Our packing lines still stack taped cartons on pallets by hand, and two sites can no longer staff the work.
We need a collaborative carton palletizing arm with its own stand and gripper; the control cabinet exists.

1. Volume is 200 stations a year. We aim for a build cost under €22,000 each, without the cabinet.
2. Cartons measure 385 × 255 × 145 mm, weigh up to 11 kg and have a taped seam along the middle of the top. Rated payload at the tool flange is 15 kg, gripper included.
3. Pallets measure 790 × 1,040 × 127 mm and take eight cartons a layer, seven layers, every other layer turned round. One stands on each side, its long side toward the station, its middle 880 mm from the station's centre.
4. Cartons arrive straight ahead on a gravity conveyor that slopes 4°, 1,050 mm from the centre, their tops 850 mm up.
5. It places six cartons a minute with nobody in reach. There is no fence; our area scanner reports people, and the arm may then slow down. Contact must stay within ISO/TS 15066.
6. A power cut must drop neither arm nor carton. A trapped person must be freed even without mains.
7. Other tools must fit: ISO 9409-1-50-4-M6.
8. The cabinet gives 48 V DC, at most 3 kW, and small battery-backed 48 V and 24 V supplies. Air is 6 bar.
9. The stand fits a floor area of 850 × 1,450 mm. The station weighs at most 350 kg and is moved by forklift, with forks 125 × 50 mm at 380 mm centres. Anchoring is allowed.
10. It works indoors at 5 to 40 °C, in carton dust. A joint or the gripper can be changed on site with hand tools.

# The design

**How far, how high, how many axes**

The farthest carton's middle lies 880 + 258 = 1,138 mm across and 323 mm along, 1,183 mm from the turning axis. The pad's height runs from 272 mm on the first layer to 1,142 mm on the seventh, and a carton has to pass over the finished stack.

A lifting column would let me shorten the arm by some 230 mm. It adds a seventh driven axis that carries the whole arm, and the cost aim rules that out. A fixed column with the shoulder at 1,288 mm does the job with links of 750 and 660 mm. At the far bottom carton the wrist is 728 mm below the shoulder, and the links must span 1,258 of their 1,410 mm. At the nearest carton of the sixth layer the elbow folds to 143°, and I allow it 160°.

Placing level cartons needs only four motions, and a parallel-rod arm would give them with two drives fewer. But the conveyor slopes 4°, which is 24 mm over a 344 mm pad, more than 20 mm of foam can take up. The rods would also open and close like scissors beside people. So I use six axes: three parallel pitch axes, one square to them, and an upright axis at each end.

**What each axis must hold**

With the gripper hanging plumb, the worst case for the shoulder is the arm level and stretched, with the tool axis 1,554 mm out. The payload gives 15 × 9.81 × 1.554 = 229 N m. For the arm I estimate 8 kg of elbow joint at 0.75 m, 4 kg of tube at 0.4, 3 kg of forearm at 1.1 and 9 kg of wrist at 1.5: 24.4 kg m, or 239 N m. Together that is 468 N m.

A size 32 strain wave gear allows 459 N m even at its peak, so the shoulder takes size 40, with 586 average and 802 peak. Its 6 N m motor gives 6 × 121 = 726 N m before losses, and I rate the joint at 540, with 800 for short peaks. That leaves 332 N m to accelerate about 65 kg m² of arm and load and, by estimate, 30 of the motor's own rotor as felt at the joint, so full speed of 120°/s takes 0.6 s. The base joint is the same unit; it lifts nothing, but its crossed roller bearing carries the whole overhang.

The elbow needs 118 N m for the payload and some 77 for forearm and wrist, 195 in all. Size 32 with a 3 N m motor is rated 270, peak 450.

In the wrist I limit sideways acceleration to 10 m/s². The load hangs about 0.33 m below the axes, so J5 sees 15 × 10 × 0.33 = 50 N m. J4 adds 26 N m of weight and sees 76. Size 20 gives 52 rated and 105 peak. J6 only turns the carton, about 0.2 kg m², and uses the same unit, so three sizes of joint serve six axes.

Spring brakes on the motor shafts hold 847, 363 and 91 N m at the joints, before losses, against 468, 195 and 26.

**Joints that people can stand beside**

Geared motors with solid shafts would send the cables outside, where sleeves and hands catch them. I build each joint round a hollow shaft instead: gear in front, then frameless motor, brake, two encoder rings and drive board, under one cap. An aluminium tube from the output runs back through the shaft, carries the second encoder ring and guides the wires through a 25 mm bore, 12 mm in the wrist.

The wave generator must run true in its gear. The housing's seats for gear and motor casing are therefore bored in one pass, and the casing's own seats are turned in one chucking.

A housing milled from solid would start as a block of 184 × 213 × 203 mm, 21 kg of aluminium, mostly for a 5 mm wall. At 400 shoulder housings a year sand casting in A356 costs far less, and die casting tools would not pay. The smaller housings and the forearm elbow follow the same route. Casings, rear plates and output flanges are turned. The links are drawn tubes, 110 × 5 and 85 × 4 mm, with turned ends bonded and screwed in; they need no patterns. At 800 N m the upper tube sees 19 MPa, about 22 across its screw row.

Every joint couples by a spigot with radial countersunk screws, a locating pin and, except at the tool flange, a silicone band over the heads. At the shoulder that is sixteen M5 on Ø154: 800 / (16 × 0.077) = 650 N each in torsion, and up to 1,300 N where the same moment bends a neck.

**Holding porous board by its top**

The gripper has 24 foam windows of 30 × 44 mm, 304 cm² in all. At the 0.3 bar I expect porous board to leave, they pull 910 N; lifting at 10 m/s² needs 11 × 19.8 = 218 N, and braking sideways, at an assumed friction of 0.5, 11 × (9.8 + 10 / 0.5) = 328 N. The middle 44 mm has no window, so the seam does not leak. A Ø1 restrictor feeds each window. I estimate 7 l/min through an open one, 168 for all 24, from an ejector of 300 l/min. Its valve is open without current, so a power cut leaves the carton held while the air lasts.

The hose runs outside, strapped to the links, and enters the stem from the side. With it fitted J6 has half a turn. That is enough, because a carton looks the same after half a turn. Four radial screws release stem and gripper together.

**A stand that wants to tip**

The column is 380 mm square in 4 mm sheet, two bent halves welded together. Beside the 210 mm head this leaves an 85 mm shelf, where the ejector sits. J2's 800 N m peak and 290 N m from sideways braking, about 1,100 N m together, give 1.5 MPa in its walls. The top plate bends more round the head; that stress must be worked out.

The feet stand 660 mm apart across the deck. Station and carton, 293 kg, resist tipping with 293 × 9.81 × 0.33 = 949 N m. J2's peak puts 800 N m on the stand, and braking 24 kg of wrist and load at 10 m/s², 1.2 m up, adds 290. The weight alone can't hold that, so four M12 rods must anchor the deck for full speed. As drawn they end at the floor, and must be some 110 mm longer to be set in resin.

**Wires, assembly, service**

A 48 V pair and a bus cable run from board to board. A 20 A fuse on the elbow's board guards the thinner wrist wires. Brakes and gate drivers have their own battery-backed lines in the bus cable, so a braking motor cannot keep them alive. A hold-to-run button on the cabinet opens one brake at a time, with or without mains.

Each motor is built in its casing and slid into the warmed housing; gear, output and electronics follow. The arm then goes together from the foot outward. Leads are plugged in from the open end, the caps close, and gripper and hose come last. An aluminium block in each cap draws the heat off the board.

**Check against the brief**

- Volume and cost: not costed; quotes must be set against the €22,000. Cast housings, tube links, three joint sizes and the fixed column serve the aim.
- Payload 15 kg: met on torque at every axis. Gripper and carton make about 3.8 + 11 = 14.8 kg without the hose; its share must be added, and the gripper lightened if need be. J2's 800 N m peak sits just under the gear's 802, so the controller holds that limit. The tilting load on J1's bearing is still to be confirmed with the gear's supplier.
- Both pallets, seven layers, sloping conveyor: met on reach; clearance between arm and stack is to be tested.
- Six a minute: to be tested. Even with the shoulder's ramp of 0.6 s a 120° swing takes 1.6 s, so two leave 6.8 s for the rest.
- ISO/TS 15066: not met yet. With the arm stretched the base joint alone moves the gripper at 3.3 m/s, so safety depends on slowing when the scanner reports someone. That lower speed must be worked out from the permitted contact forces, and then tested. The cabinet must stop the arm above it, and also when a joint's torque shows that the arm presses on someone.
- Power cut and release: not met yet. The brake line has a battery, so each station comes with two parts for the cabinet: a relay that opens the line when the mains fail, and the release button. A brake that closes at full speed also loads J2's gear. With the arm stretched and sinking, a brake of 10 N m would bring about 468 + 742 × 65 / 95 = 976 N m, past the gear's 802. The shoulder's brake therefore has 7 N m, which makes it 468 + 379 × 65 / 95 = 727. That rests on estimated inertias, and on a brake that never exceeds 7.9 N m, which its maker must confirm. The price is a longer stop: 0.5 s and 31° from full speed, or 0.84 m at the tool, which the scanner's field must cover. If the air fails too, a check valve holds the carton only as long as the board's leakage allows. The ejector therefore needs an air tank behind a check valve of its own, and a test on porous board must show that it lasts until the carton is taken off or propped. Its size has to be worked out from the ejector's air use: at an estimated 100 l/min, 10 l falling from 6 to 4 bar last only 12 s. There is no hand lever on the brakes. Opening J2's lets the arm sink onto anyone caught under it, so a means to lift it by hand has to be worked out.
- Tool flange: met, with four M6 on Ø50, recess Ø31.5 and pin hole Ø6. A dowel fixed in the flange would shut out tools without a hole for it, so the Ø6 dowel is pressed into the stem adapter and only slides into the flange.
- 48 V, 3 kW: met at 48 × 60 A = 2.9 kW, but only because the controller never lets all joints peak together. The large board's 55 A is to be tested. Whether the battery-backed supplies give 1.9 A at 48 V and 2 A at 24 V is to be asked.
- Air at 6 bar: met; the ejector is rated at 6 bar.
- Floor area: met, 760 × 1,300 mm.
- Mass: met at 282 kg, with 43 for the arm. The large gears may bring the arm to 57 and the station to 296, still under 350.
- Forks: met, with openings 152 × 72 mm at 380 mm centres.
- 40 °C and dust: to be tested, once the joints' heat over a full cycle is worked out. The caps have O-rings, but the joint gaps have only slide rings with 0.2 mm of play, and dust may clog the Ø1 restrictors. That could drop a carton, so the vacuum switch has a second set point, and the controller stops the arm once the vacuum with the pad free rises past it.
- Change on site: met for the gripper, by four screws and the hose. For a joint it is to be tested: its wires must be threaded again, and the wrist's bus plug, 14.5 mm wide, passes the 12 mm bore only lengthwise.
- The ranges have no hard stops; the controller keeps them. That stays open: J1 needs a stop, or the cabinet safety-rated limits.

The model below still lacks the air tank, the means to lift the arm by hand, the cabinet's relay and button, and anchors that reach into the floor. These, J1's stop or safety-rated limits, and the limits of speed and torque near people, must be settled before I release it.

design.py (build123d, millimetres) builds the pieces and their assembly, and ends with product, the parts list, where each made piece names the folder of its shop programs. Part 1 of 4:

FILE: design.py
"""Six-axis collaborative carton palletizer on a column, with a foam vacuum gripper."""

import math
from collections import defaultdict
from dataclasses import dataclass
from functools import cache

from build123d import *


# ---------------------------------------------------------------- general sizes
FIT = 0.04  # play of a pilot, taken off the spigot
WIDE_FIT = 0.09  # the same over 80 mm
CLOSE_FIT = 0.01  # the same where a pilot centres a wave generator in its gear
LIGHT_PRESS = 0.01  # interference of a thin bearing ring
CASING_PRESS = 0.05  # of a motor casing in its housing, whose seats are bored to H6
BOND = 0.05  # glue line on a diameter
CLOSE_BOND = 0.02  # the same where the seat must also centre
LEAD = 0.5  # lead-in chamfer
EDGE = 0.5  # cut edges that a hand meets are broken by so much
REAMED = 0.1  # a pin's hole is drilled so much smaller
PITCH = {3: 0.5, 4: 0.7, 5: 0.8, 6: 1, 10: 1.5, 12: 1.75, 16: 2, 20: 1.5, 25: 1.5}
FINE_PITCH = 0.75
CLEARANCE = {3: 3.4, 4: 4.5, 5: 5.5, 6: 6.6, 10: 11, 12: 13.5}
HEAD = {3: 5.5, 4: 7, 5: 8.5, 6: 10, 10: 16, 12: 18}  # ISO 4762
KEY = {3: 2.5, 4: 3, 5: 4, 6: 5, 10: 8, 12: 10}
COUNTERBORE = {3: 6, 4: 8, 5: 10, 6: 11, 10: 18, 12: 20}
CONE_HEAD = 2.24  # ISO 10642 head over thread diameter
SUNK = 0.4  # countersunk heads lie this far under a round face

# ---------------------------------------------------------------- links and pose
UPPER_ARM = 750
FOREARM = 660
HEADING = 162  # of the arm, from +x
LEAN = 18.8  # upper arm, forward of upright
DROOP = 21.6  # forearm, below level


# ---------------------------------------------------------------- couplings: a spigot in a neck, with radial screws
@dataclass(frozen=True)
class Coupling:
    neck_d: float
    bore: float
    screw: int
    screw_length: int
    screws: int
    pin_d: int
    pin_length: int
    pin_depth: float

    @property
    def seat_d(self):
        return self.neck_d - 2 * BAND_WALL

    @property
    def band_bore(self):
        return self.seat_d - BAND_GRIP

    @property
    def angles(self):
        return [(k + 0.5) * 360 / self.screws for k in range(self.screws)]

    @property
    def thread_depth(self):
        return self.screw_length + SUNK - (self.seat_d - self.bore) / 2 + 2 * PITCH[self.screw]


SPIGOT = 15  # length of every spigot, and width of the band seat
SOCKET = 18  # depth of the bore in a neck
BAND_WALL = 1.5
BAND_GRIP = 1.8  # a cover band's bore is so much under its seat
PIN_AT = 4  # locating pin, from the shoulder
NOTCH_PLAY = 0.3
LARGE = Coupling(168, 154, 5, 16, 16, 4, 10, 6)
MEDIUM = Coupling(140, 126, 5, 16, 16, 4, 10, 6)
SLIM = Coupling(120, 106, 5, 16, 8, 4, 10, 6)
SMALL = Coupling(92, 80, 4, 12, 8, 3, 6, 3.5)


# ---------------------------------------------------------------- joints
# A joint's z runs from the housing's front face, where the output is, to its cap; x points to the neck.
@dataclass(frozen=True)
class Core:
    """The hollow shaft and the electronics, which joints of different torque share."""
    name: str
    journal: int
    bearing: str
    bearing_d: int
    seal_d: int
    seal_width: int
    shaft_bore: int
    rotor_bore: int
    brake_seat: int
    flats: int
    tail_d: int
    tail_bearing: str
    tail_bearing_d: int
    tube_d: int
    tube_seat: int
    cable_bore: int
    cam_screw: int
    cam_pcd: int
    ring_d: int
    post_pcd: float
    board_d: int
    phase: float  # diameter of a motor's wires
    wire: float  # and of the supply's
    lane: float  # from lead to lead in a wire grip
    grip_press: float  # and its squeeze on the diameter
    bend: int  # radius in which these wires are laid
    power_plug: str
    motor_plug: str

    plan = property(lambda c: BOARD_PLANS[c.name])
    snap_d = property(lambda c: c.journal - 2 * SNAP_DEPTH)
    bore_snap_d = property(lambda c: c.bearing_d + 2 * BORE_SNAP_DEPTH)


BIG_CORE = Core("Large", journal=50, bearing="6810", bearing_d=65, seal_d=62, seal_width=7, shaft_bore=34, rotor_bore=55, brake_seat=48, flats=45, tail_d=44,
                tail_bearing="6706", tail_bearing_d=37, tube_d=32, tube_seat=30, cable_bore=25, cam_screw=4, cam_pcd=42, ring_d=62, post_pcd=109, board_d=120,
                phase=4, wire=4, lane=5, grip_press=1.6, bend=12, power_plug="XT60", motor_plug="MR60")
WRIST_CORE = Core("Wrist", journal=30, bearing="6806", bearing_d=42, seal_d=40, seal_width=4, shaft_bore=18, rotor_bore=33, brake_seat=28, flats=26, tail_d=25,
                  tail_bearing="6702", tail_bearing_d=21, tube_d=16, tube_seat=15, cable_bore=12, cam_screw=3, cam_pcd=24, ring_d=39, post_pcd=67.5, board_d=76,
                  phase=1.8, wire=2.2, lane=3.5, grip_press=1, bend=7, power_plug="XT30", motor_plug="MR30")

GAP = 2  # between a housing and the next neck
BEARINGS = {"6810": (50, 65, 7, 52), "6806": (30, 42, 7, 26), "6706": (30, 37, 4, 8), "6702": (15, 21, 4, 4)}  # bore, outside, width, grams
BEARING_WIDTH = 7
TAIL_BEARING_WIDTH = 4
CASING_STEP = 0.4  # a motor casing's seat is so much narrower than the gear's
DIAPHRAGM = 1.5  # web of an output flange round its tube
SPRING_HEIGHT = 2  # wave spring as fitted; 4 free
SNAP_THICK, SNAP_WIDTH, SNAP_GAP = 1.5, 2.3, 5  # lugless snap rings SW 30 and SW 50, which touch a thin bearing's inner ring only
SNAP_GROOVE, SNAP_DEPTH = 1.6, 0.75  # their groove
BORE_SNAP_DEPTH, BORE_SNAP_GAP = 0.6, 7  # lugless snap rings SB 42 and SB 65, of the same section, behind that bearing's outer ring
SNAP_ROOM = 3  # for a snap ring on each side of the front bearing
PLATE_THICK = 11
PLATE_SPIGOT = 3
PILOT = 4  # output flange over the circular spline
SLIDE_DEPTH = 5
SLIDE_PLAY, SLIDE_END_PLAY = 0.4, 0.5
RELIEF = 1  # of the output flange, in front of flexspline and wave generator
SEAL_PRESS, LIP_PRESS = 0.3, 0.4  # a shaft seal's rubber case and its lip, on the diameter
RING_HUB = 5  # length of the motor encoder ring's seat, and height of both rings over the shaft's end
RING_SCREW, RING_SCREW_LENGTH, RING_SCREW_ANGLES = 3, 6, (90, 210)  # set screws of the motor encoder ring
RING_PILOT, RING_THREAD = 3, 5  # in the hub of the output encoder ring
READER_THICK = 2
POST_SCREW, POST_HOLE = 3, 3.2
BOARD_THICK = 2
BRAKE_EAR = 4
BRAKE_PLAY = 0.1
CAM_SCREWS = 6
GEAR_SCREWS, SPLINE_SCREWS = 12, 16  # the reducer's own hole patterns
PLATE_ANGLES = range(30, 360, 60)
POST_ANGLES = (60, 180, 300)  # standoffs
MOTOR_EXIT, ENCODER_EXIT, BRAKE_EXIT = 240, 11, 25  # where their leads begin
SLOT_CORNER = 3  # of the rear plate's slot for the motor's wires


@dataclass(frozen=True)
class Joint:
    name: str
    core: Core
    output: Coupling
    size: int  # of the strain wave gear
    ratio: int
    gear_d: int
    gear_length: int
    gear_pcd: int
    gear_screw: int
    gear_screw_length: int
    gear_grams: int
    gear_average: int  # its limits for the average and the repeated peak torque
    gear_peak: int
    race_d: int
    hat: int  # thickness of the flexspline's flange
    teeth_d: int
    spline_d: int
    spline_length: int
    spline_pcd: int
    output_screw_length: int
    cam_screw_length: int
    collar_d: int
    lip_d: int
    flange: int  # thickness of the motor casing's flange
    ledge_d: float
    ledge_length: int
    casing_d: int
    plate_screw: int
    motor_d: int
    stack: int
    winding: int
    air_gap_d: int
    motor_torque: float
    motor_grams: int
    brake_d: int
    brake_torque: float
    brake_watts: int
    brake_grams: int
    post: int
    rated: int
    peak: int
    speed: int
    ear_turn: int = 0  # from the standoffs to the brake's ears, where their screws have no room inside them

    ledge = property(lambda j: j.gear_length + j.flange)
    race_z = property(lambda j: j.spline_length + 2)  # front of the bearing's outer ring
    bore_snap_z = property(lambda j: j.ledge - SNAP_ROOM)
    front_z = property(lambda j: j.bore_snap_z - BEARING_WIDTH)  # of the rotor's front bearing
    seal_z = property(lambda j: j.front_z - SNAP_ROOM - j.core.seal_width)
    snap_z = property(lambda j: j.front_z - SNAP_GROOVE)
    stack_z = property(lambda j: j.ledge + j.winding + 2)
    plate_z = property(lambda j: j.stack_z + j.stack + j.winding + 3)
    casing_end = property(lambda j: j.plate_z + PLATE_SPIGOT)
    plate_back = property(lambda j: j.plate_z + PLATE_THICK)
    plate_pcd = property(lambda j: (j.casing_d + j.motor_d) / 2)
    plate_screw_length = property(lambda j: 16 if j.plate_screw == 4 else 14)
    brake_pcd = property(lambda j: j.brake_d + 8)
    brake_angles = property(lambda j: [a + j.ear_turn for a in POST_ANGLES])
    reader_z = property(lambda j: j.plate_back + j.post)
    tail = property(lambda j: j.reader_z - 2 - RING_HUB)  # rear end of the rotor shaft
    tail_bearing_z = property(lambda j: j.tail - RING_HUB - TAIL_BEARING_WIDTH)  # clear of the encoder ring's set screws
    lead_r = property(lambda j: round((j.air_gap_d + j.motor_d) / 4))  # where the wires leave the windings
    output_screw_z = property(lambda j: j.gear_screw + 0.5 - SPIGOT - GAP)
    cam_screw_z = property(lambda j: j.core.cam_screw + 1)
    spline_angles = property(lambda j: [j.output.angles[0] + (k + 0.5) * 360 / SPLINE_SCREWS for k in range(SPLINE_SCREWS)])  # between the radial screws


SHOULDER = Joint("Shoulder", BIG_CORE, LARGE, size=40, ratio=120, gear_d=170, gear_length=51, gear_pcd=158, gear_screw=6, gear_screw_length=55, gear_grams=5100, gear_average=586, gear_peak=802,
                 race_d=140, hat=4, teeth_d=102, spline_d=135, spline_length=17, spline_pcd=122, output_screw_length=40, cam_screw_length=20, collar_d=160, lip_d=180,
                 flange=10, ledge_d=146, ledge_length=12, casing_d=133, plate_screw=4, motor_d=115, stack=36, winding=7, air_gap_d=88, motor_torque=6, motor_grams=1800,
                 brake_d=86, brake_torque=7, brake_watts=20, brake_grams=750, post=40, rated=540, peak=800, speed=120)
ELBOW = Joint("Elbow", BIG_CORE, MEDIUM, size=32, ratio=120, gear_d=142, gear_length=42, gear_pcd=132, gear_screw=5, gear_screw_length=45, gear_grams=2940, gear_average=281, gear_peak=459,
              race_d=116, hat=4, teeth_d=81, spline_d=110, spline_length=14, spline_pcd=100, output_screw_length=35, cam_screw_length=16, collar_d=132, lip_d=148,
              flange=8, ledge_d=121, ledge_length=10, casing_d=118, plate_screw=4, motor_d=100, stack=20, winding=6, air_gap_d=76, motor_torque=3, motor_grams=820,
              brake_d=72, brake_torque=3, brake_watts=14, brake_grams=310, post=30, rated=270, peak=450, speed=120)
WRIST = Joint("Wrist", WRIST_CORE, SMALL, size=20, ratio=100, gear_d=90, gear_length=29, gear_pcd=84, gear_screw=3, gear_screw_length=30, gear_grams=810, gear_average=64, gear_peak=107,
              race_d=74, hat=3, teeth_d=51, spline_d=70, spline_length=9, spline_pcd=62, output_screw_length=30, cam_screw_length=10, collar_d=84, lip_d=92,
              flange=6, ledge_d=77, ledge_length=6, casing_d=75, plate_screw=3, motor_d=60, stack=15, winding=4, air_gap_d=44, motor_torque=0.75, motor_grams=210,
              brake_d=48, brake_torque=0.9, brake_watts=8, brake_grams=110, post=25, rated=52, peak=105, speed=180, ear_turn=15)

# Mated plugs: width, thickness, length, grams, name as sold
PLUGS = {"XT60": (16, 8, 22, 7, "keyed power plug and board socket XT60, 60 A"), "XT30": (10.2, 5.2, 18, 2, "keyed power plug and board socket XT30, 30 A"),
         "MR60": (20, 8, 22, 9, "keyed three-phase plug and board socket MR60, 60 A"), "MR30": (12, 5.2, 16, 3, "keyed three-phase plug and board socket MR30, 30 A"),
         **{f"GH{n}": (3.25 + 1.25 * n, 4.2, 7.3, 0.1 * n, f"latching signal plug and upright board socket GH 1.25, {n} pins") for n in (2, 3, 5, 9)}}
POLES = {"XT60": 7.2, "XT30": 5, "MR60": 6.5, "MR30": 3.5}  # pin to pin
PIN_HOLES = {"XT60": 3.6, "XT30": 1.8, "MR60": 3.2, "MR30": 1.7}
BUS = 3  # shielded cable of eight cores
SIGNALS = {"tube bus": ("GH9", BUS), "neck bus": ("GH9", BUS), "encoder": ("GH5", 2.2), "brake": ("GH3", 2), "thermistor": ("GH2", 1.5)}  # plug and lead
BRANCH_TURN = 45  # the fused socket for the wrist lies so far round from the tube's
GRIP_LENGTH, GRIP_FLANGE = 5, 1  # rubber wire grips at both ends of a joint's tube
NOTCH_CORNER = 2


@dataclass(frozen=True)
class BoardPlan:
    """A drive board as seen from the cap. All its plugs are on this side; its other parts face the motor."""
    land: tuple  # x, y, length and width of the bare board over the bridge
    motor: tuple  # x, y of the back of the motor's plug, which faces -y
    motor_rise: int  # y at which its wires come up past the rim
    tube: int  # from the axis to the back of the plug that faces the centre hole
    neck: int  # the same for the plug that faces the neck
    sockets: dict  # x, y and turn of the upright ones
    rises: dict  # x, y at which their leads come up past the rim
    notches: tuple  # in the rim, from corner to corner


BOARD_PLANS = {
    "Large": BoardPlan(land=(-18, 33, 40, 15), motor=(-28, 9), motor_rise=-45, tube=52, neck=20,
                       sockets={"tube bus": (16, 18, 0), "neck bus": (39, -21, 0), "encoder": (41, 16, 0), "brake": (45, 27, 90), "thermistor": (-44, -30, 90)},
                       rises={"neck bus": (54.5, -10), "encoder": (54, 10), "brake": (52, 14.5), "thermistor": (-39, -41)},
                       notches=((47.5, -13.5, 70, 17.5), (-70, -70, -18.5, -38))),
    "Wrist": BoardPlan(land=(-9.5, 19, 24, 10), motor=(-17, 7), motor_rise=-27, tube=34, neck=9,
                       sockets={"tube bus": (9, 17.5, 0), "neck bus": (17, -18, 90), "encoder": (19, 11.5, 0), "brake": (21.5, 21, 90), "thermistor": (-28, -15, 90)},
                       rises={"neck bus": (32, -7.5), "encoder": (31.5, 6.5), "brake": (31, 10.5), "thermistor": (-23.5, -23.5)},
                       notches=((28.5, -10, 45, 13), (-45, -45, -11, -21.5)))}
HEAT_BLOCK, BLOCK_SUNK, BLOCK_CORNER = 20, 0.5, 3  # leads the bridge's heat into the cap, and leaves room for the plugs
GAP_PAD, GAP_PAD_FITTED = 2, 1.5


# ---------------------------------------------------------------- housings and caps
@dataclass(frozen=True)
class Housing:
    name: str
    joint: Joint
    neck: Coupling
    d: int
    wall: float
    length: int
    neck_z: int
    neck_length: int
    blend: float
    opening: int  # under the cap
    cap_height: int
    cap_edge: int
    cap_end: float
    cap_pcd: int
    cap_screw: int
    grooves: int
    nose: int = 0  # length of a narrower front end
    socket_z: int = 0  # of the tool's socket

    cap_inside = property(lambda h: h.cap_height - h.cap_end)
    cap_pin_pcd = property(lambda h: (h.opening + h.d) / 2)
    board_top = property(lambda h: h.length + h.cap_inside + BLOCK_SUNK - HEAT_BLOCK - GAP_PAD_FITTED)
    board_post = property(lambda h: round(h.board_top - BOARD_THICK - h.joint.reader_z - READER_THICK))
    cap_screw_length = property(lambda h: 16 if h.cap_screw == 4 else 12)
    cap_seat = property(lambda h: h.cap_screw_length - h.cap_screw - 3)
    cap_thread = property(lambda h: thread_depth(h.cap_screw, h.cap_screw_length, h.cap_seat))  # blind, for it lies outside the O-ring
    groove_x = property(lambda h: [GROOVE_FIRST + k * GROOVE_PITCH for k in range(h.grooves)])


SHOULDER_HOUSING = Housing("Shoulder", SHOULDER, LARGE, d=184, wall=5, length=213, neck_z=99, neck_length=111, blend=4, opening=158, cap_height=16, cap_edge=10, cap_end=5, cap_pcd=168, cap_screw=4, grooves=9)
ELBOW_HOUSING = Housing("Elbow", ELBOW, MEDIUM, d=152, wall=5, length=156, neck_z=78, neck_length=97, blend=4, opening=126, cap_height=14, cap_edge=8, cap_end=5, cap_pcd=136, cap_screw=4, grooves=7)
WRIST_HOUSING = Housing("Wrist", WRIST, SMALL, d=96, wall=4, length=122, neck_z=52, neck_length=72, blend=3, opening=78, cap_height=12, cap_edge=6, cap_end=3, cap_pcd=84, cap_screw=3, grooves=0)
TOOL_HOUSING = Housing("Tool joint", WRIST, SMALL, d=104, wall=4, length=140, neck_z=74, neck_length=90, blend=4, opening=78, cap_height=12, cap_edge=4, cap_end=3, cap_pcd=88, cap_screw=3, grooves=0,
                       nose=18, socket_z=110)
NOSE_D, NOSE_STEP = WRIST_HOUSING.d, 1.5
SOCKET_M, SOCKET_ANGLE, SOCKET_TAIL, SPOT_D, SPOT_DEPTH = 10, 90, 12, 14, 0.6  # M8 panel socket, IEC 61076-2-104, in an M10 x 0.75 hole
RIM = 12  # inner flange under a cap
TAPER = 3  # cast steps run out over this length
CAST_RADIUS = 2.5
CAP_SPIGOT = 7
CAP_ANGLES = (0, 120, 240)
CAP_PIN, CAP_PIN_DEPTH, CAP_PIN_ANGLE = 3, 3, 180  # a cap goes on one way only
PRY_WIDTH, PRY_HEIGHT, PRY_REACH = 8, 1.5, 5  # two notches for a blade, which lifts a cap out of its O-ring
CORD = 2  # O-ring of a cap, squeezed by a fifth
CORD_GROOVE = (-5, -2.2)
GROOVE_FIRST, GROOVE_PITCH, GROOVE_WIDTH, GROOVE_DEPTH = -4, 9, 4, 2.5  # cooling grooves

BEND_NECK_Z, BEND_NECK_LENGTH, BEND_LENGTH, BEND_EDGE, BEND_WALL, BEND_BLEND = 80, 98, 165, 20, 5, 4  # forearm elbow


# ---------------------------------------------------------------- link tubes
@dataclass(frozen=True)
class TubeEnd:
    name: str
    coupling: Coupling
    tube_d: int
    tube_wall: int
    body_d: int
    length: int
    lip: int
    flare: int

    plug_d = property(lambda e: e.tube_d - 2 * e.tube_wall - 0.3)  # room for the adhesive


UPPER_ROOT = TubeEnd("Upper arm root", LARGE, 110, 5, body_d=116, length=100, lip=5, flare=20)
UPPER_TIP = TubeEnd("Upper arm tip", MEDIUM, 110, 5, body_d=122, length=140, lip=8, flare=22)
FOREARM_ROOT = TubeEnd("Forearm root", SLIM, 85, 4, body_d=92, length=55, lip=12, flare=22)
FOREARM_TIP = TubeEnd("Forearm tip", SMALL, 85, 4, body_d=87, length=24, lip=6, flare=10)
TUBE_PLUG = 32  # a tube end reaches this far into its tube
TUBE_SCREW, TUBE_SCREW_LENGTH = 4, 12
TUBE_ANGLES = range(30, 360, 60)
UPPER_TUBE = UPPER_ARM - SHOULDER_HOUSING.neck_length - ELBOW_HOUSING.neck_length - UPPER_ROOT.length - UPPER_TIP.length
FOREARM_TUBE = FOREARM - BEND_NECK_LENGTH - WRIST_HOUSING.neck_length - FOREARM_ROOT.length - FOREARM_TIP.length
SLEEVE = 1
CONDUIT = 21
STRAP_WIDTH, STRAP_THICK = 20, 2
UPPER_STRAPS, TIP_STRAP, FOREARM_STRAPS = (335, 495), 585, (175, 345, 480)  # from the link's first axis

# ---------------------------------------------------------------- tool
TOOL_FLANGE = 30
ISO_RIM, ISO_RIM_LENGTH, ISO_PCD, ISO_RECESS, ISO_DEPTH, ISO_PIN = 63, 6.5, 50, 31.5, 6, 6  # ISO 9409-1-50-4-M6
ISO_ANGLES = range(45, 360, 90)
ADAPTER_D, ADAPTER_THICK, ADAPTER_SPIGOT, ADAPTER_SEAT = 66, 12, 4, 6.5
ADAPTER_PLAY = 0.1  # of the adapter's spigot: its dowel fits the flange closely, so the spigot leaves room for errors of pitch
ADAPTER_PLUG_D, ADAPTER_PLUG = 38, 14  # the stem slides off this plug with the whole gripper, once four radial screws are out
STEM_D, STEM_BORE, STEM_LENGTH, STEM_TOP, STEM_PILOT = 56, 44, 122, 20, 2
STEM_FOOT_D, STEM_FOOT, STEM_FOOT_PCD = 80, 10, 68
STEM_ANGLES, STEM_FOOT_ANGLES = range(45, 360, 90), range(30, 360, 60)
STEM_PIN, STEM_PIN_DEPTH, STEM_PIN_PCD = 4, 5, 47  # a dowel at each end of the stem
STEM_PIN_PLAY = 0.1  # in the stem: its pilots centre it, and the dowels only clock it
STEM_SEAL, STEM_GROOVE_WIDTH, STEM_GROOVE_DEPTH, SUCTION_D = 50, 3, 1.5, 25  # O-ring under the stem, and the hole inside it
GLAND_Z, GLAND_ANGLE = 48, 235  # where the conduit, a vacuum hose, enters the stem
GRIPPER_X, GRIPPER_Y, GRIPPER_HEIGHT, GRIPPER_CORNER, GRIPPER_EDGE = 220, 344, 26, 4, 1
CELL_X, CELL_Y = ((-73, 50), (0, 80), (73, 50)), ((-109, 102), (0, 100), (109, 102))  # vacuum cells: centre and size
CELL_DEPTH, HUB_DEPTH, CELL_CORNER, NOTCH_WIDTH, NOTCH_DEPTH = 21, 10, 8.5, 12, 6
GASKET, GASKET_FITTED, PORT_PLATE, FOAM = 1, 0.85, 3, 20
PORT_D = 1  # a restrictor: an uncovered port leaks 7 l/min of the ejector's 300
WINDOW_X, WINDOW_Y, WINDOW_CORNER = 30, 44, 8  # in the foam, 304 cm2 in all and clear of the carton's seam: 910 N at 0.3 bar
PORTS = [(x, y) for x in (-79, -37, 37, 79) for y in (-135, -81, -27, 27, 81, 135)]
PORT_SCREWS = [(x, y) for x in (-103, -44, 44, 103) for y in (-165, -54, 54, 165)]
AIR_LINE, HOSE_BORE = 8, 15
ISO_SCREW, PLUG_SCREW, STEM_SCREW, PORT_SCREW = 6, 5, 4, 3
ELBOW_M = 20  # x 1.5

# ---------------------------------------------------------------- foot, column and base frame
FOOT_HEIGHT, FOOT_WIDTH, FOOT_CORNER, FOOT_FLANGE, FOOT_PCD, FOOT_SEAT = 101, 180, 24, 38, 194, 25
FOOT_ANGLES = range(45, 360, 90)
FOOT_DOWELS, DOWEL_D, DOWEL_DEPTH = ((80, 40), (-80, 40)), 8, 10  # both on one side, so that the foot fits one way only
DOWEL_PLAY = 0.3  # the foot's second hole only clocks it
FOOT_SCREW, MOUNT_SCREW, DECK_SCREW, REGULATOR_SCREW, EJECTOR_SCREW = 12, 10, 12, 6, 6
CONNECTOR_M, GLAND_M = 25, 20  # both x 1.5
CONNECTOR_Z = 19  # at the back of the foot
MOUNT_WIDTH, MOUNT_THICK, MOUNT_BOLT, MOUNT_SEAT, MOUNT_CORNER = 210, 19.5, 88, 8.5, 5
HEAD_THICK, HEAD_BORE = 39.5, 100  # head and mounting plate are ground flat
COLUMN_WIDTH, COLUMN_WALL, COLUMN_BEND, COLUMN_LENGTH, COLUMN_PLATE = 380, 4, 4, 893, 12
COLUMN_FLANGE, COLUMN_OPENING, FLANGE_CORNER, OPENING_CORNER = 460, 340, 12, 20
COLUMN_BOLTS = [(x, y) for x in (-212, 0, 212) for y in (-212, 0, 212) if x or y]
AIR_HOLE, AIR_HOLE_Z = 14, 80
EJECTOR_AT, AIR_GLAND_AT = (90, 150), (-50, 150)  # on the column's top, behind the foot
EJECTOR_LENGTH, EJECTOR_BODY, EJECTOR_EAR, EJECTOR_HOLES = 160, 40, 4, (-26, 26)
EJECTOR_INLET, EJECTOR_CUFF = (-76, 46), (60, 62)  # x and z of the mouths for air line and vacuum hose
GLAND_HEIGHT = 22
DECK_X, DECK_Y, DECK_THICK, DECK_TOP, DECK_SHIFT, DECK_CORNER = 760, 1300, 15, 110, -30, 30
FORK_WIDTH, FORK_HEIGHT, FORK_WALL, FORK_CORNER, FORK_LENGTH, FORK_AT = 160, 80, 4, 8, 1260, 190
FEET = [(x, DECK_SHIFT + y) for x in (-330, 330) for y in (-600, 600)]
STUD_M, FOOT_STUD_Z = 16, 28
ANCHORS = [(x, DECK_SHIFT + y) for x in (-330, 330) for y in (-520, 520)]  # rods set in resin, which draw the deck down on its feet
ANCHOR_M, ANCHOR_D, ANCHOR_LENGTH = 12, 14, 130
NUTS, WASHER = {12: (18, 10.8), 16: (24, 14.8)}, (13, 24, 2.5)  # ISO 4032: across flats, height; ISO 7089: bore, outside, thickness
REGULATOR_AT, REGULATOR_HOLES = (-45, -300), (-25, 25)

# ---------------------------------------------------------------- what it works on
CARTON_LENGTH, CARTON_WIDTH, CARTON_HEIGHT, CARTON_GAP = 385, 255, 145, 3
PALLET_X, PALLET_Y, PALLET_HEIGHT = 790, 1040, 127
PALLET_AT = (-878, -26)
HELD_AT = (15, -20)  # the carton's middle, from the gripper's
LAYERS = 7

UP = (Align.CENTER, Align.CENTER, Align.MIN)
DOWN = (Align.CENTER, Align.CENTER, Align.MAX)


# ---------------------------------------------------------------- sketches and features
def half_section(points):
    """The section of a round piece, from corners (diameter, z), (diameter, z, chamfer) or (diameter, z, 0, radius)."""
    with BuildSketch(Plane.XZ) as section:
        with BuildLine():
            Polyline(*[(p[0] / 2, p[1]) for p in points], close=True)
        make_face()
        for d, z, *edge in points:
            if edge:
                corner = section.vertices().sort_by_distance((d / 2, z, 0))[0]
                if len(edge) == 2:
                    fillet(corner, edge[1])
                else:
                    chamfer(corner, edge[0])
    return section.sketch


def spigot_for(bore):
    return bore - (WIDE_FIT if bore > 80 else FIT)


def ring_section(bore, d, z0, z1, edge=0.3):
    return half_section([(bore, z0, edge), (d, z0, edge), (d, z1, edge), (bore, z1, edge)])


def polar(r, angle):
    return r * math.cos(math.radians(angle)), r * math.sin(math.radians(angle))


def spaced(count):
    return [k * 360 / count for k in range(count)]


def on_circle(pcd, angles, z, facing=1):
    """Places on a bolt circle; each z axis points out of the face, up (1) or down (-1)."""
    return [Pos(*polar(pcd / 2, a), z) * Rot(0 if facing > 0 else 180, 0, 0) for a in angles]


def around(d, angles, z):
    """Places on a cylinder; each z axis points outward."""
    return [Rot(0, 0, a) * Pos(d / 2, 0, z) * Rot(0, 90, 0) for a in angles]


def thread_depth(m, length, grip):
    return length - grip + 2 * PITCH[m]


class Cutter(BasePartObject):
    """A round hole along -z from its corners (diameter, z)."""

    def __init__(self, *corners):
        (d0, z0), (d1, z1) = corners[:2]
        mouth = (d0 + (d0 - d1) / (z0 - z1) * 0.3, z0 + 0.3)  # it starts just above the face
        outline = Wire.make_polygon([(0, 0, mouth[1]), *[(d / 2, 0, z) for d, z in (mouth, *corners[1:])], (0, 0, corners[-1][1])])
        super().__init__(Solid.revolve(Face(outline), 360, Axis.Z), mode=Mode.SUBTRACT)


class TappedHole(Cutter):
    """A blind thread, drilled three pitches deeper."""

    def __init__(self, m, depth):
        super().__init__((m, 0), (m, -depth), (m - PITCH[m], -depth), (m - PITCH[m], -depth - 3 * PITCH[m]))


class PlainHole(Cutter):
    def __init__(self, d, depth):
        super().__init__((d, 0), (d, -depth))


class PinHole(Cutter):
    """Reamed, over a slightly deeper drilled hole."""

    def __init__(self, d, depth):
        super().__init__((d, 0), (d, -depth), (d - REAMED, -depth), (d - REAMED, -depth - 1))


class ScrewSeat(Cutter):
    """Counterbore and clearance hole of a cap screw."""

    def __init__(self, m, seat, depth):
        super().__init__((COUNTERBORE[m], 0), (COUNTERBORE[m], -seat), (CLEARANCE[m], -seat), (CLEARANCE[m], -depth))


class Countersink(Cutter):
    def __init__(self, m, depth, sunk=SUNK):
        mouth = CONE_HEAD * m + 2 * sunk
        super().__init__((mouth, 0), (CLEARANCE[m], (CLEARANCE[m] - mouth) / 2), (CLEARANCE[m], -depth))


def outer_edges(plate, side):
    """The outer edges of a plate's top (1) or underside (-1)."""
    return plate.faces().sort_by(Axis.Z)[-1 if side > 0 else 0].outer_wire().edges()


def notch(c):
    return c.pin_d + NOTCH_PLAY, PIN_AT + c.pin_d / 2 + 0.5


def socket_features(c, at, wall):
    """Screw holes and the pin's notch in a neck whose end face is at `at`, looking along its +z."""
    with Locations(*[at * p for p in around(c.seat_d, c.angles, -SPIGOT / 2)]):
        Countersink(c.screw, wall + 1)
    with Locations(at * Pos(c.bore / 2 + wall / 2, 0, 0)):
        Box(wall + 2, *notch(c), align=DOWN, mode=Mode.SUBTRACT)


def neck_features(c, at):
    """All that a neck has for its coupling: the band's seat, screw holes and notch."""
    add(Solid.revolve(half_section([(c.seat_d, 0), (c.neck_d + 1, 0), (c.neck_d + 1, -SPIGOT), (c.seat_d, -SPIGOT)]).face(), 360, Axis.Z).moved(at), mode=Mode.SUBTRACT)
    socket_features(c, at, (c.seat_d - c.bore) / 2)


def neck_room(c, length, stock=0):
    """Corners of the room in a neck, from the barrel's axis outward; with stock, as it is cast."""
    land = length - SOCKET
    mouth = [(c.bore - 2 * stock, land + stock * TAPER / 2), (c.bore - 2 * stock, length)] if stock else [(c.bore, land), (c.bore, length - LEAD), (c.bore + 2 * LEAD, length)]
    return [(0, 0), (c.bore + 4, 0), (c.bore + 4, land - TAPER), *mouth, (0, length)]


def neck_plane(z, x=0):
    return Plane((x, 0, z), x_dir=(0, 0, 1), z_dir=(1, 0, 0))


# ---------------------------------------------------------------- housings
def barrel_room(h):
    j, room = h.joint, h.d - 2 * h.wall
    back, seat = j.ledge + j.ledge_length, j.gear_d - CASING_STEP  # the seats of gear and motor casing are bored in one pass
    return [(0, 0), (j.gear_d + 2 * LEAD, 0), (j.gear_d, LEAD), (j.gear_d, j.gear_length), (seat, j.gear_length + 1), (seat, j.ledge), (j.ledge_d, j.ledge), (j.ledge_d, back), (room, back + TAPER, 0, CAST_RADIUS),
            (room, h.length - RIM - TAPER, 0, CAST_RADIUS), (h.opening, h.length - RIM), (h.opening, h.length - 1), (h.opening + 2, h.length), (0, h.length)]


def barrel_outline(h, stock=0):
    front = [(NOSE_D, -stock), (NOSE_D, h.nose), (h.d, h.nose + NOSE_STEP)] if h.nose else [(h.d, -stock)]
    return [(0, -stock), *front, (h.d, h.length + stock), (0, h.length + stock)]


def tool_socket_seat(h):
    return around(h.d - 2 * SPOT_DEPTH, [SOCKET_ANGLE], h.socket_z)[0]


def tee(outline, neck_d, neck_z, neck_length, blend):
    """A barrel with a neck along x, blended into it."""
    with BuildPart() as body:
        revolve(half_section(outline), Axis.Z)
        body.part = body.part.rotate(Axis.Z, 180)
        with BuildSketch(neck_plane(neck_z)):
            Circle(neck_d / 2)
        extrude(amount=neck_length)
        crotch = body.edges().filter_by(lambda e: e.geom_type not in (GeomType.LINE, GeomType.CIRCLE))
        fillet(crotch, blend)
    return body.part


def neck_hollow(h, stock=0):
    """The room in a housing's neck, which stops at the wall round the gear."""
    with BuildPart() as hollow:
        with Locations(neck_plane(h.neck_z)):
            add(Solid.revolve(half_section(neck_room(h.neck, h.neck_length, stock)).face(), 360, Axis.Z))
        Cylinder(h.d / 2, h.joint.ledge + h.joint.ledge_length + TAPER, align=UP, mode=Mode.SUBTRACT)
    return hollow.part


@cache
def make_housing(h):
    j = h.joint
    with BuildPart() as housing:
        add(tee(barrel_outline(h), h.neck.neck_d, h.neck_z, h.neck_length, h.blend))
        revolve(half_section(barrel_room(h)), Axis.Z, mode=Mode.SUBTRACT)
        add(neck_hollow(h), mode=Mode.SUBTRACT)
        with Locations(*on_circle(j.gear_pcd, spaced(GEAR_SCREWS), j.ledge, -1)):
            PlainHole(j.gear_screw, j.ledge_length + TAPER + 2)
        with Locations(*on_circle(h.cap_pcd, CAP_ANGLES, h.length)):
            TappedHole(h.cap_screw, h.cap_thread)
        with Locations(*on_circle(h.cap_pin_pcd, [CAP_PIN_ANGLE], h.length)):
            PinHole(CAP_PIN, CAP_PIN_DEPTH)
        if h.socket_z:
            with Locations(tool_socket_seat(h)):
                Cylinder(SPOT_D / 2, 2 * SPOT_DEPTH, align=UP, mode=Mode.SUBTRACT)
                PlainHole(SOCKET_M, h.wall + 1)
        neck_features(h.neck, neck_plane(h.neck_z, h.neck_length).location)
    return housing.part


def bend_room(stock=0):
    """The room in the forearm elbow's barrel, from its mouth inward."""
    mouth = [(d, BEND_LENGTH - z) for d, z in reversed(neck_room(MEDIUM, BEND_LENGTH, stock)[2:])]
    end = BEND_LENGTH - BEND_WALL
    return [(d, -z, *edge) for d, z, *edge in [*mouth, (MEDIUM.bore + 4, end, 0, BEND_EDGE - BEND_WALL), (0, end)]]


def bend_outline(stock=0, crown=0):
    return [(0, stock), (MEDIUM.neck_d, stock), (MEDIUM.neck_d, -BEND_LENGTH - crown, 0, BEND_EDGE), (0, -BEND_LENGTH - crown)]


@cache
def make_forearm_elbow():
    with BuildPart() as elbow:
        add(tee(bend_outline(), SLIM.neck_d, -BEND_NECK_Z, BEND_NECK_LENGTH, BEND_BLEND))
        revolve(half_section(bend_room()), Axis.Z, mode=Mode.SUBTRACT)
        with Locations(neck_plane(-BEND_NECK_Z)):
            add(Solid.revolve(half_section(neck_room(SLIM, BEND_NECK_LENGTH)).face(), 360, Axis.Z), mode=Mode.SUBTRACT)
        neck_features(MEDIUM, Location())
        neck_features(SLIM, neck_plane(-BEND_NECK_Z, BEND_NECK_LENGTH).location)
    return elbow.part


def cap_section(h):
    spigot, root, hollow, end = h.opening - 0.1, h.opening - 1.6 * CORD, h.opening - 8, h.cap_inside
    z0, z1 = CORD_GROOVE
    return [(0, end), (hollow, end, 0, 1), (hollow, -CAP_SPIGOT, LEAD), (spigot, -CAP_SPIGOT, LEAD), (spigot, z0), (root, z0), (root, z1), (spigot, z1),
            (spigot, 0), (h.d, 0, LEAD), (h.d, h.cap_height, 0, h.cap_edge), (0, h.cap_height)]


def block_seat(c):
    """Centre, length and width of the shallow pocket in which a heat block is bonded."""
    x, y, length, width = c.plan.land
    return x, y, length + 2 * BLOCK_CORNER, width + 1


def pry_lines(h):
    """The middle lines of a cap's two notches, from outside inward."""
    return [((0, side * (h.d / 2 + PRY_WIDTH)), (0, side * (h.d / 2 - PRY_REACH + PRY_WIDTH / 2))) for side in (1, -1)]


@cache
def make_cap(h):
    x, y, length, width = block_seat(h.joint.core)
    with BuildPart() as cap:
        revolve(half_section(cap_section(h)), Axis.Z)
        with Locations(*on_circle(h.cap_pcd, CAP_ANGLES, h.cap_height)):
            ScrewSeat(h.cap_screw, h.cap_height - h.cap_seat, h.cap_height)
        with Locations(*on_circle(h.cap_pin_pcd, [CAP_PIN_ANGLE], 0, -1)):
            PlainHole(CAP_PIN + NOTCH_PLAY, CAP_PIN_DEPTH + 0.5)
        with BuildSketch():
            for outer, inner in pry_lines(h):
                SlotCenterPoint(outer, inner, PRY_WIDTH)
        extrude(amount=PRY_HEIGHT, mode=Mode.SUBTRACT)
        with BuildSketch(Plane.XY.offset(h.cap_inside)):
            with Locations((x, y)):
                RectangleRounded(length, width, BLOCK_CORNER)
        extrude(amount=BLOCK_SUNK, mode=Mode.SUBTRACT)
        for groove in h.groove_x:
            with Locations((groove, 0, h.cap_height)):
                Box(GROOVE_WIDTH, h.d, GROOVE_DEPTH, align=DOWN, mode=Mode.SUBTRACT)
    return cap.part


@cache
def make_heat_block(c):
    with BuildPart() as block:
        Box(*c.plan.land[2:], HEAT_BLOCK, align=DOWN)
    return block.part


@cache
def make_gap_pad(c):
    with BuildPart() as pad:
        Box(*c.plan.land[2:], GAP_PAD, align=DOWN)
    return pad.part


@cache
def make_cover_band(c):
    with BuildPart() as band:
        revolve(half_section([(c.band_bore, -SPIGOT), (c.neck_d, -SPIGOT), (c.neck_d, 0), (c.band_bore, 0)]), Axis.Z)
    return band.part


# ---------------------------------------------------------------- the made pieces of a joint
def casing_pilot(j):
    return j.gear_d - CASING_STEP + CASING_PRESS


def casing_section(j):
    """The bearing goes in from the motor's side; the seal from the gear's, flush with the hub."""
    c, pilot = j.core, casing_pilot(j)
    seat, land_z = c.bearing_d + CLOSE_BOND, j.bore_snap_z + SNAP_GROOVE
    return [(c.seal_d, j.seal_z, LEAD), (c.bearing_d + 6, j.seal_z, LEAD), (c.bearing_d + 6, j.gear_length), (pilot, j.gear_length, LEAD), (pilot, j.ledge, LEAD),
            (j.casing_d, j.ledge), (j.casing_d, j.casing_end, LEAD), (j.motor_d + BOND, j.casing_end, LEAD), (j.motor_d + BOND, j.stack_z), (j.motor_d - 3, j.stack_z),
            (j.motor_d - 3, j.ledge), (seat, j.ledge, LEAD), (seat, land_z), (c.bore_snap_d, land_z), (c.bore_snap_d, j.bore_snap_z), (seat, j.bore_snap_z),
            (seat, j.front_z), (c.seal_d, j.front_z, 0.3)]


def plate_thread(j):
    return thread_depth(j.plate_screw, j.plate_screw_length, PLATE_THICK - PLATE_SPIGOT)


@cache
def make_motor_casing(j):
    with BuildPart() as casing:
        revolve(half_section(casing_section(j)), Axis.Z)
        with Locations(*on_circle(j.gear_pcd, spaced(GEAR_SCREWS), j.gear_length, -1)):
            PlainHole(CLEARANCE[j.gear_screw], j.flange)
        with Locations(*on_circle(j.plate_pcd, PLATE_ANGLES, j.casing_end)):
            TappedHole(j.plate_screw, plate_thread(j))
    return casing.part


def plate_pilot(j):
    return j.motor_d + BOND - CLOSE_FIT


def rear_plate_section(j):
    c, pilot, floor = j.core, plate_pilot(j), j.plate_z + BEARING_WIDTH + SPRING_HEIGHT
    return [(c.bearing_d + 0.02, j.plate_z, LEAD), (pilot, j.plate_z, LEAD), (pilot, j.casing_end), (j.casing_d, j.casing_end, 0.3), (j.casing_d, j.plate_back, LEAD),
            (c.journal + 2, j.plate_back, 0.3), (c.journal + 2, floor), (c.bearing_d + 0.02, floor)]


def wire_pitch(c):
    return c.phase + 0.5


def wire_slot(j):
    """Inner radius and width of the slot for the motor's four leads. It is open to the rim, so their plugs need not pass."""
    return j.lead_r - math.ceil(j.core.phase / 2 + 1), math.ceil(4 * wire_pitch(j.core) + 2)


@cache
def make_rear_plate(j):
    inner, width = wire_slot(j)
    with BuildPart() as plate:
        revolve(half_section(rear_plate_section(j)), Axis.Z)
        with Locations(*on_circle(j.plate_pcd, PLATE_ANGLES, j.plate_back)):
            PlainHole(CLEARANCE[j.plate_screw], PLATE_THICK)
        with Locations(*on_circle(j.core.post_pcd, POST_ANGLES, j.plate_back), *on_circle(j.brake_pcd, j.brake_angles, j.plate_back)):
            PlainHole(POST_SCREW, PLATE_THICK)
        with BuildSketch(Plane.XY.offset(j.plate_z)):
            with PolarLocations(inner, 1, MOTOR_EXIT):
                RectangleRounded(j.casing_d / 2, width, SLOT_CORNER, align=(Align.MIN, Align.CENTER))
        extrude(amount=PLATE_THICK, mode=Mode.SUBTRACT)
    return plate.part


def tail_seat(c):
    return c.tail_bearing_d - LIGHT_PRESS


def journals(c):
    """The wave generator's pilot, which is also the seal's track, and the seats of both bearings."""
    # Each ring of the front bearing lies between a shoulder and a snap ring, so it takes the wave generator's thrust both ways; the rear one floats in its plate.
    # Retaining compound keeps the front bearing's outer ring from creeping round in the casing.
    return c.journal - CLOSE_FIT, c.journal + LIGHT_PRESS


def shaft_section(j, stock=0):
    """With stock on the diameters that are ground."""
    c, rotor_z, ring_z = j.core, j.stack_z - 2, j.tail - RING_HUB
    edge = 0.3 + stock / 2
    pilot, journal = [d + stock for d in journals(c)]
    seat, collar, brake, tail = c.rotor_bore - BOND + stock, c.rotor_bore + 5, c.brake_seat - BRAKE_PLAY, c.tail_d - FIT + stock
    return [(c.shaft_bore, j.spline_length, 0.3), (pilot, j.spline_length, LEAD + stock / 2), (pilot, j.snap_z), (c.snap_d, j.snap_z), (c.snap_d, j.front_z),
            (journal, j.front_z), (journal, j.bore_snap_z), (c.rotor_bore, j.bore_snap_z), (c.rotor_bore, rotor_z - 2.5),
            (collar, rotor_z - 2.5, 0.3), (collar, rotor_z, 0.3), (seat, rotor_z), (seat, j.plate_z, edge), (journal, j.plate_z), (journal, j.plate_back - 1, edge), (brake, j.plate_back - 1),
            (brake, ring_z, 0.3), (tail, ring_z), (tail, j.tail, edge), (tail_seat(c), j.tail, 0.3), (tail_seat(c), j.tail_bearing_z), (c.shaft_bore, j.tail_bearing_z)]


def cam_thread(j):
    return thread_depth(j.core.cam_screw, j.cam_screw_length, j.spline_length - j.cam_screw_z)


@cache
def make_rotor_shaft(j):
    c = j.core
    with BuildPart() as shaft:
        revolve(half_section(shaft_section(j)), Axis.Z)
        with Locations(*on_circle(c.cam_pcd, spaced(CAM_SCREWS), j.spline_length, -1)):
            TappedHole(c.cam_screw, cam_thread(j))
        for side in (1, -1):  # the brake disc slides on these flats
            with Locations((0, side * (c.flats - BRAKE_PLAY + 4) / 2, j.plate_back)):
                Box(c.journal, 4, j.tail - j.plate_back, align=UP, mode=Mode.SUBTRACT)
    return shaft.part


def output_flange_section(j):
    spigot, back = spigot_for(j.output.bore), -GAP - SPIGOT
    return [(j.core.tube_seat, back, LEAD), (spigot, back, LEAD), (spigot, -GAP), (j.collar_d, -GAP, 0.3), (j.collar_d, PILOT, LEAD), (j.spline_d, PILOT, LEAD), (j.spline_d, 0),
            (j.teeth_d + 2, 0), (j.teeth_d + 2, -RELIEF), (j.core.tube_seat, -RELIEF, 0.3)]


def flange_pocket(j):
    """Inner and outer diameter and depth of the ring pocket. It leaves a web that lets the tube follow the tail bearing with under 10 N."""
    return j.core.tube_seat + 8, j.spline_pcd - COUNTERBORE[j.gear_screw] - 4, GAP + SPIGOT - RELIEF - DIAPHRAGM


@cache
def make_output_flange(j):
    c, (hub, rim, depth) = j.output, flange_pocket(j)
    with BuildPart() as flange:
        revolve(half_section(output_flange_section(j)), Axis.Z)
        with BuildSketch(Plane.XY.offset(-GAP - SPIGOT)):
            Circle(rim / 2)
            Circle(hub / 2, mode=Mode.SUBTRACT)
        extrude(amount=depth, mode=Mode.SUBTRACT)
        with Locations(*on_circle(j.spline_pcd, j.spline_angles, -GAP - SPIGOT, -1)):
            ScrewSeat(j.gear_screw, j.output_screw_z + GAP + SPIGOT, GAP + SPIGOT)
        with Locations(*around(c.bore, c.angles, -GAP - SPIGOT / 2)):
            TappedHole(c.screw, c.thread_depth)
        with Locations(*around(c.bore, [0], -GAP - PIN_AT)):
            PinHole(c.pin_d, c.pin_depth)
    return flange.part


def output_tube_section(j):
    """Bonded into the output flange; its other end slides in the tail bearing, and has a fine thread for the encoder ring."""
    c, back, end, shoulder = j.core, -GAP - SPIGOT, j.tail + RING_HUB - 1, j.tail_bearing_z - 1
    seat = c.tube_seat - CLOSE_BOND
    return [(c.cable_bore, back, LEAD), (seat, back, 0.4), (seat, -RELIEF), (c.tube_d, -RELIEF), (c.tube_d, shoulder), (seat, shoulder), (seat, end, 0.4), (c.cable_bore, end, LEAD)]


@cache
def make_output_tube(j):
    with BuildPart() as tube:
        revolve(half_section(output_tube_section(j)), Axis.Z)
    return tube.part


def slide_ring_section(j):
    """Pushed into the housing; its lip lies captive in the joint's gap."""
    bore, seat = j.collar_d + SLIDE_PLAY, j.gear_d + 0.08
    return [(bore, SLIDE_END_PLAY - GAP), (j.lip_d, SLIDE_END_PLAY - GAP), (j.lip_d, 0), (seat, 0), (seat, SLIDE_DEPTH, LEAD), (bore, SLIDE_DEPTH)]


@cache
def make_slide_ring(j):
    with BuildPart() as ring:
        revolve(half_section(slide_ring_section(j)), Axis.Z)
    return ring.part


def lane(c, k):
    """Plus, minus and the bus lie side by side."""
    return (k - 1) * c.lane


def lead_d(c, k):
    return BUS if k == 2 else c.wire


def plug_places(c):
    """Each plug of a drive board, on the side that faces the cap: its kind, and its place with z toward its lead."""
    def lying(kind, x, y, heading):
        return kind, Pos(x, y, PLUGS[kind][1] / 2) * Rot(0, 0, heading) * Rot(0, 90, 0)

    def facing_hole(core, turn):
        kind, place = lying(core.power_plug, -core.lane / 2, -core.plan.tube, 90)
        return kind, Rot(0, 0, turn) * place

    return {"tube power": facing_hole(c, 0), "neck power": lying(c.power_plug, c.plan.neck, 0, 0), "motor": lying(c.motor_plug, *c.plan.motor, 270),
            **{name: (SIGNALS[name][0], Pos(x, y) * Rot(0, 0, turn)) for name, (x, y, turn) in c.plan.sockets.items()},
            **({"branch": facing_hole(WRIST_CORE, BRANCH_TURN)} if c is BIG_CORE else {})}


def plug_pins(kind, place):
    """Where the pins of a power plug go through the board, near its back."""
    count = 3 if kind.startswith("MR") else 2 if kind in POLES else 0
    return [tuple((place * Pos(0, POLES[kind] * ((count - 1) / 2 - k), 3)).position)[:2] for k in range(count)]


def board_outline(c):
    with BuildSketch() as outline:
        Circle(c.board_d / 2)
        for x0, y0, x1, y1 in c.plan.notches:
            with Locations(((x0 + x1) / 2, (y0 + y1) / 2)):
                RectangleRounded(x1 - x0, y1 - y0, NOTCH_CORNER, mode=Mode.SUBTRACT)
        Circle(c.cable_bore / 2, mode=Mode.SUBTRACT)
        with PolarLocations(c.post_pcd / 2, 3, POST_ANGLES[0]):
            Circle(POST_HOLE / 2, mode=Mode.SUBTRACT)
    return outline.sketch


@cache
def make_drive_board(c):
    """Its underside, which has the plugs, faces the cap."""
    with BuildPart() as board:
        with BuildSketch(Plane((0, 0, 0), x_dir=(1, 0, 0), z_dir=(0, 0, -1))):
            add(board_outline(c))
            for kind, place in plug_places(c).values():
                for at in plug_pins(kind, place):
                    with Locations(at):
                        Circle(PIN_HOLES[kind] / 2, mode=Mode.SUBTRACT)
        extrude(amount=-BOARD_THICK)
    return board.part


# ---------------------------------------------------------------- the bought pieces of a joint
def roller_track(j, play):
    """The square track of the crossed rollers: its corners, front to rear, on the outer side."""
    z, half = (j.race_z + j.gear_length - j.hat - 1) / 2, j.gear_screw * 0.75
    return [(j.race_d + play, z - half), (j.race_d + 2 * half + play, z), (j.race_d + play, z + half)]

@cache
def make_roller_outer_ring(j):
    rear = j.gear_length - j.hat
    with BuildPart() as ring:
        revolve(half_section([(j.race_d + 0.1, j.race_z), *roller_track(j, 0.1), (j.race_d + 0.1, rear), (j.gear_d - CLOSE_FIT, rear, 0.3), (j.gear_d - CLOSE_FIT, j.race_z, 0.3)]), Axis.Z)
        with Locations(*on_circle(j.gear_pcd, spaced(GEAR_SCREWS), rear)):
            PlainHole(CLEARANCE[j.gear_screw], rear)
    return ring.part


def spline_thread(j):
    return j.output_screw_z + j.output_screw_length - j.spline_length + 2 * PITCH[j.gear_screw]


@cache
def make_roller_inner_ring(j):
    bore, rear = j.teeth_d + 4, j.gear_length - j.hat - 2
    with BuildPart() as ring:
        revolve(half_section([(bore, j.spline_length), (j.race_d, j.spline_length, 0.3), *roller_track(j, 0), (j.race_d, rear), (bore, rear)]), Axis.Z)
        with Locations(*on_circle(j.spline_pcd, j.spline_angles, j.spline_length, -1)):
            PlainHole(j.gear_screw, spline_thread(j))
    return ring.part


@cache
def make_circular_spline(j):
    with BuildPart() as spline:
        revolve(ring_section(j.teeth_d + 0.2, j.spline_d - FIT, 0, j.spline_length), Axis.Z)
        with Locations(*on_circle(j.spline_pcd, j.spline_angles, j.spline_length)):
            PlainHole(CLEARANCE[j.gear_screw], j.spline_length)
    return spline.part


@cache
def make_flexspline(j):
    bore, seat, front = j.teeth_d - 1.6, j.gear_length, j.gear_length - j.hat
    with BuildPart() as hat:
        revolve(half_section([(bore, 0.5), (j.teeth_d, 0.5), (j.teeth_d, seat - 2), (j.race_d, seat - 2), (j.race_d, front), (j.gear_d - FIT, front), (j.gear_d - FIT, seat),
                              (j.race_d, seat), (j.race_d, seat - 1.2), (bore, seat - 1.2)]), Axis.Z)
        with Locations(*on_circle(j.gear_pcd, spaced(GEAR_SCREWS), seat)):
            PlainHole(CLEARANCE[j.gear_screw], j.hat)
    return hat.part


def cam_d(j):
    return round(0.78 * j.teeth_d)


@cache
def make_wave_generator(j):
    c, rear = j.core, j.spline_length
    with BuildPart() as cam:
        revolve(half_section([(c.shaft_bore - 1, 0.5), (cam_d(j), 0.5), (cam_d(j), rear - 0.5), (c.journal + 6, rear - 0.5), (c.journal + 6, rear + 3), (c.journal, rear + 3, LEAD),
                              (c.journal, rear), (c.shaft_bore - 1, rear)]), Axis.Z)
        with Locations(*on_circle(c.cam_pcd, spaced(CAM_SCREWS), 0.5, -1)):
            ScrewSeat(c.cam_screw, j.cam_screw_z - 0.5, rear - 0.5)
    return cam.part


@cache
def make_flexible_bearing(j):
    bore, d, rear = cam_d(j), j.teeth_d - 1.8, j.spline_length - 0.5
    with BuildPart() as bearing:
        revolve(ring_section(bore, d, 0.5, rear), Axis.Z)
        for z0, z1 in ((0, 2.5), (rear - 2, rear + 1)):  # the ball row lies between two thin rings
            revolve(ring_section(bore + 3, d - 3, z0, z1), Axis.Z, mode=Mode.SUBTRACT)
    return bearing.part


@cache
def make_stator(j):
    with BuildPart() as stack:
        revolve(ring_section(j.air_gap_d, j.motor_d, j.stack_z, j.stack_z + j.stack), Axis.Z)
    return stack.part


@cache
def make_windings(j):
    with BuildPart() as windings:
        for z in (j.stack_z - j.winding, j.stack_z + j.stack):
            revolve(ring_section(j.air_gap_d + 2, j.motor_d - 4.4, z, z + j.winding, 1), Axis.Z)
    return windings.part


@cache
def make_magnet_rotor(j):
    with BuildPart() as rotor:
        revolve(ring_section(j.core.rotor_bore, j.air_gap_d - 1.2, j.stack_z - 2, j.stack_z + j.stack + 2), Axis.Z)
    return rotor.part


def ball_row(bore, d, width):
    """Pitch diameter, ball diameter and the middle of a thin ball bearing."""
    return (bore + d) / 2, (d - bore) / 4, width / 2


@cache
def make_bearing_outer(bore, d, width):
    pitch, ball, z = ball_row(bore, d, width)
    with BuildPart() as ring:
        revolve(ring_section(pitch + 0.6 * ball, d, 0, width), Axis.Z)
        with Locations((0, 0, z)):
            Torus(pitch / 2, ball / 2 + 0.03, mode=Mode.SUBTRACT)
    return ring.part


@cache
def make_bearing_inner(bore, d, width):
    pitch, ball, z = ball_row(bore, d, width)
    with BuildPart() as ring:
        revolve(ring_section(bore, pitch - 0.6 * ball, 0, width), Axis.Z)
        with Locations((0, 0, z)):
            Torus(pitch / 2, ball / 2)
    return ring.part


@cache
def make_snap_ring(c):
    with BuildPart() as ring:
        with BuildSketch():
            Circle(c.snap_d / 2 + SNAP_WIDTH)
            Circle(c.snap_d / 2, mode=Mode.SUBTRACT)
            Rectangle(SNAP_GAP, c.journal, align=(Align.CENTER, Align.MIN), mode=Mode.SUBTRACT)
        extrude(amount=-SNAP_THICK)
    return ring.part


@cache
def make_bore_snap_ring(c):
    with BuildPart() as ring:
        with BuildSketch():
            Circle(c.bore_snap_d / 2)
            Circle(c.bore_snap_d / 2 - SNAP_WIDTH, mode=Mode.SUBTRACT)
            Rectangle(BORE_SNAP_GAP, c.bearing_d, align=(Align.CENTER, Align.MIN), mode=Mode.SUBTRACT)
        extrude(amount=SNAP_THICK)
    return ring.part


@cache
def make_shaft_seal(c):
    d, w = c.seal_d + SEAL_PRESS, c.seal_width
    with BuildPart() as seal:
        revolve(half_section([(d - 2.5, 0), (d, 0, 0.3), (d, w, 0.3), (c.journal + 2, w), (c.journal - LIP_PRESS, 0.3 * w), (c.journal + 2, 0.1 * w), (c.journal + 4, 0.1 * w), (c.journal + 4, 0.7 * w), (d - 2.5, 0.7 * w)]), Axis.Z)
    return seal.part


@cache
def make_wire_grip(c, leads):
    """For the bore of the core `c` and the three leads of the core `leads`; it is slit to each hole, and closes as it is pushed in."""
    d, flange = c.cable_bore + c.grip_press, c.cable_bore + 3
    with BuildPart() as grip:
        revolve(half_section([(0, -GRIP_LENGTH), (d, -GRIP_LENGTH, 0.7 * c.grip_press), (d, 0), (flange, 0), (flange, GRIP_FLANGE), (0, GRIP_FLANGE)]), Axis.Z)
        for k in range(3):
            with Locations((lane(leads, k), 0, GRIP_FLANGE)):
                PlainHole(lead_d(leads, k), GRIP_FLANGE + GRIP_LENGTH)
    return grip.part


@cache
def make_wave_spring(c):
    wave, turns = (SPRING_HEIGHT - 0.5) / 2, range(0, 360, 10)
    rims = [Edge.make_spline([(*polar(d / 2, a), wave + wave * math.cos(math.radians(3 * a))) for a in turns], periodic=True) for d in (c.bearing_d - 7, c.bearing_d - 0.4)]
    with BuildPart() as spring:
        extrude(Face.make_surface_from_curves(*rims), amount=0.5, dir=(0, 0, 1))
    return spring.part


def brake_length(j):
    return j.tail - RING_HUB - 1 - j.plate_back


@cache
def make_brake_magnet(j):
    bore, room, length = j.core.brake_seat + 2, j.brake_d - 3, brake_length(j)
    with BuildPart() as magnet:
        revolve(half_section([(bore + 4, 0), (j.brake_d, 0), (j.brake_d, length, LEAD), (bore, length), (bore, 6.3), (room, 6.3), (room, 1.5), (bore + 4, 1.5)]), Axis.Z)
        with BuildSketch():
            with PolarLocations(j.brake_pcd / 2 - 1.5, 3, j.brake_angles[0]):
                RectangleRounded(8, 8, 2)
            with PolarLocations(j.brake_pcd / 2, 3, j.brake_angles[0]):
                Circle(CLEARANCE[3] / 2, mode=Mode.SUBTRACT)
        extrude(amount=BRAKE_EAR)
        with Locations(Rot(0, 0, BRAKE_EXIT) * Pos(j.brake_d / 2 - 1, 0, 6.5)):  # outlet of the coil's lead
            Box(6, 6, 4, align=(Align.MIN, Align.CENTER, Align.MIN))
    return magnet.part


@cache
def make_brake_armature(j):
    with BuildPart() as armature:
        revolve(ring_section(j.core.brake_seat + 2, j.brake_d - 3.2, 4.3, 6.3, 0.2), Axis.Z)
    return armature.part


@cache
def make_brake_disc(j):
    c = j.core
    with BuildPart() as disc:
        with BuildSketch(Plane.XY.offset(1.6)) as bore:
            Circle(c.brake_seat / 2)
            Rectangle(c.journal, c.flats, mode=Mode.INTERSECT)
        with Locations((0, 0, 1.6)):
            Cylinder(j.brake_d / 2 - 2.5, 2.6, align=UP)
        extrude(bore.sketch, amount=2.6, mode=Mode.SUBTRACT)
    return disc.part


def output_ring_d(c):
    return c.tail_d + 2


def ring_screws(c):
    """The set screws' places, with their tips on the shaft."""
    return around(c.tail_d - FIT + 2 * RING_SCREW_LENGTH, RING_SCREW_ANGLES, -RING_HUB / 2)


@cache
def make_motor_ring(c):
    with BuildPart() as ring:
        revolve(half_section([(c.tail_d, -RING_HUB, 0.3), (c.ring_d, -RING_HUB, 0.3), (c.ring_d, RING_HUB, 0.3), (output_ring_d(c) + 2, RING_HUB), (output_ring_d(c) + 2, 0), (c.tail_d, 0)]), Axis.Z)
        with Locations(*around(c.ring_d, RING_SCREW_ANGLES, -RING_HUB / 2)):
            PlainHole(RING_SCREW, (c.ring_d - c.tail_d) / 2 + 1)
    return ring.part
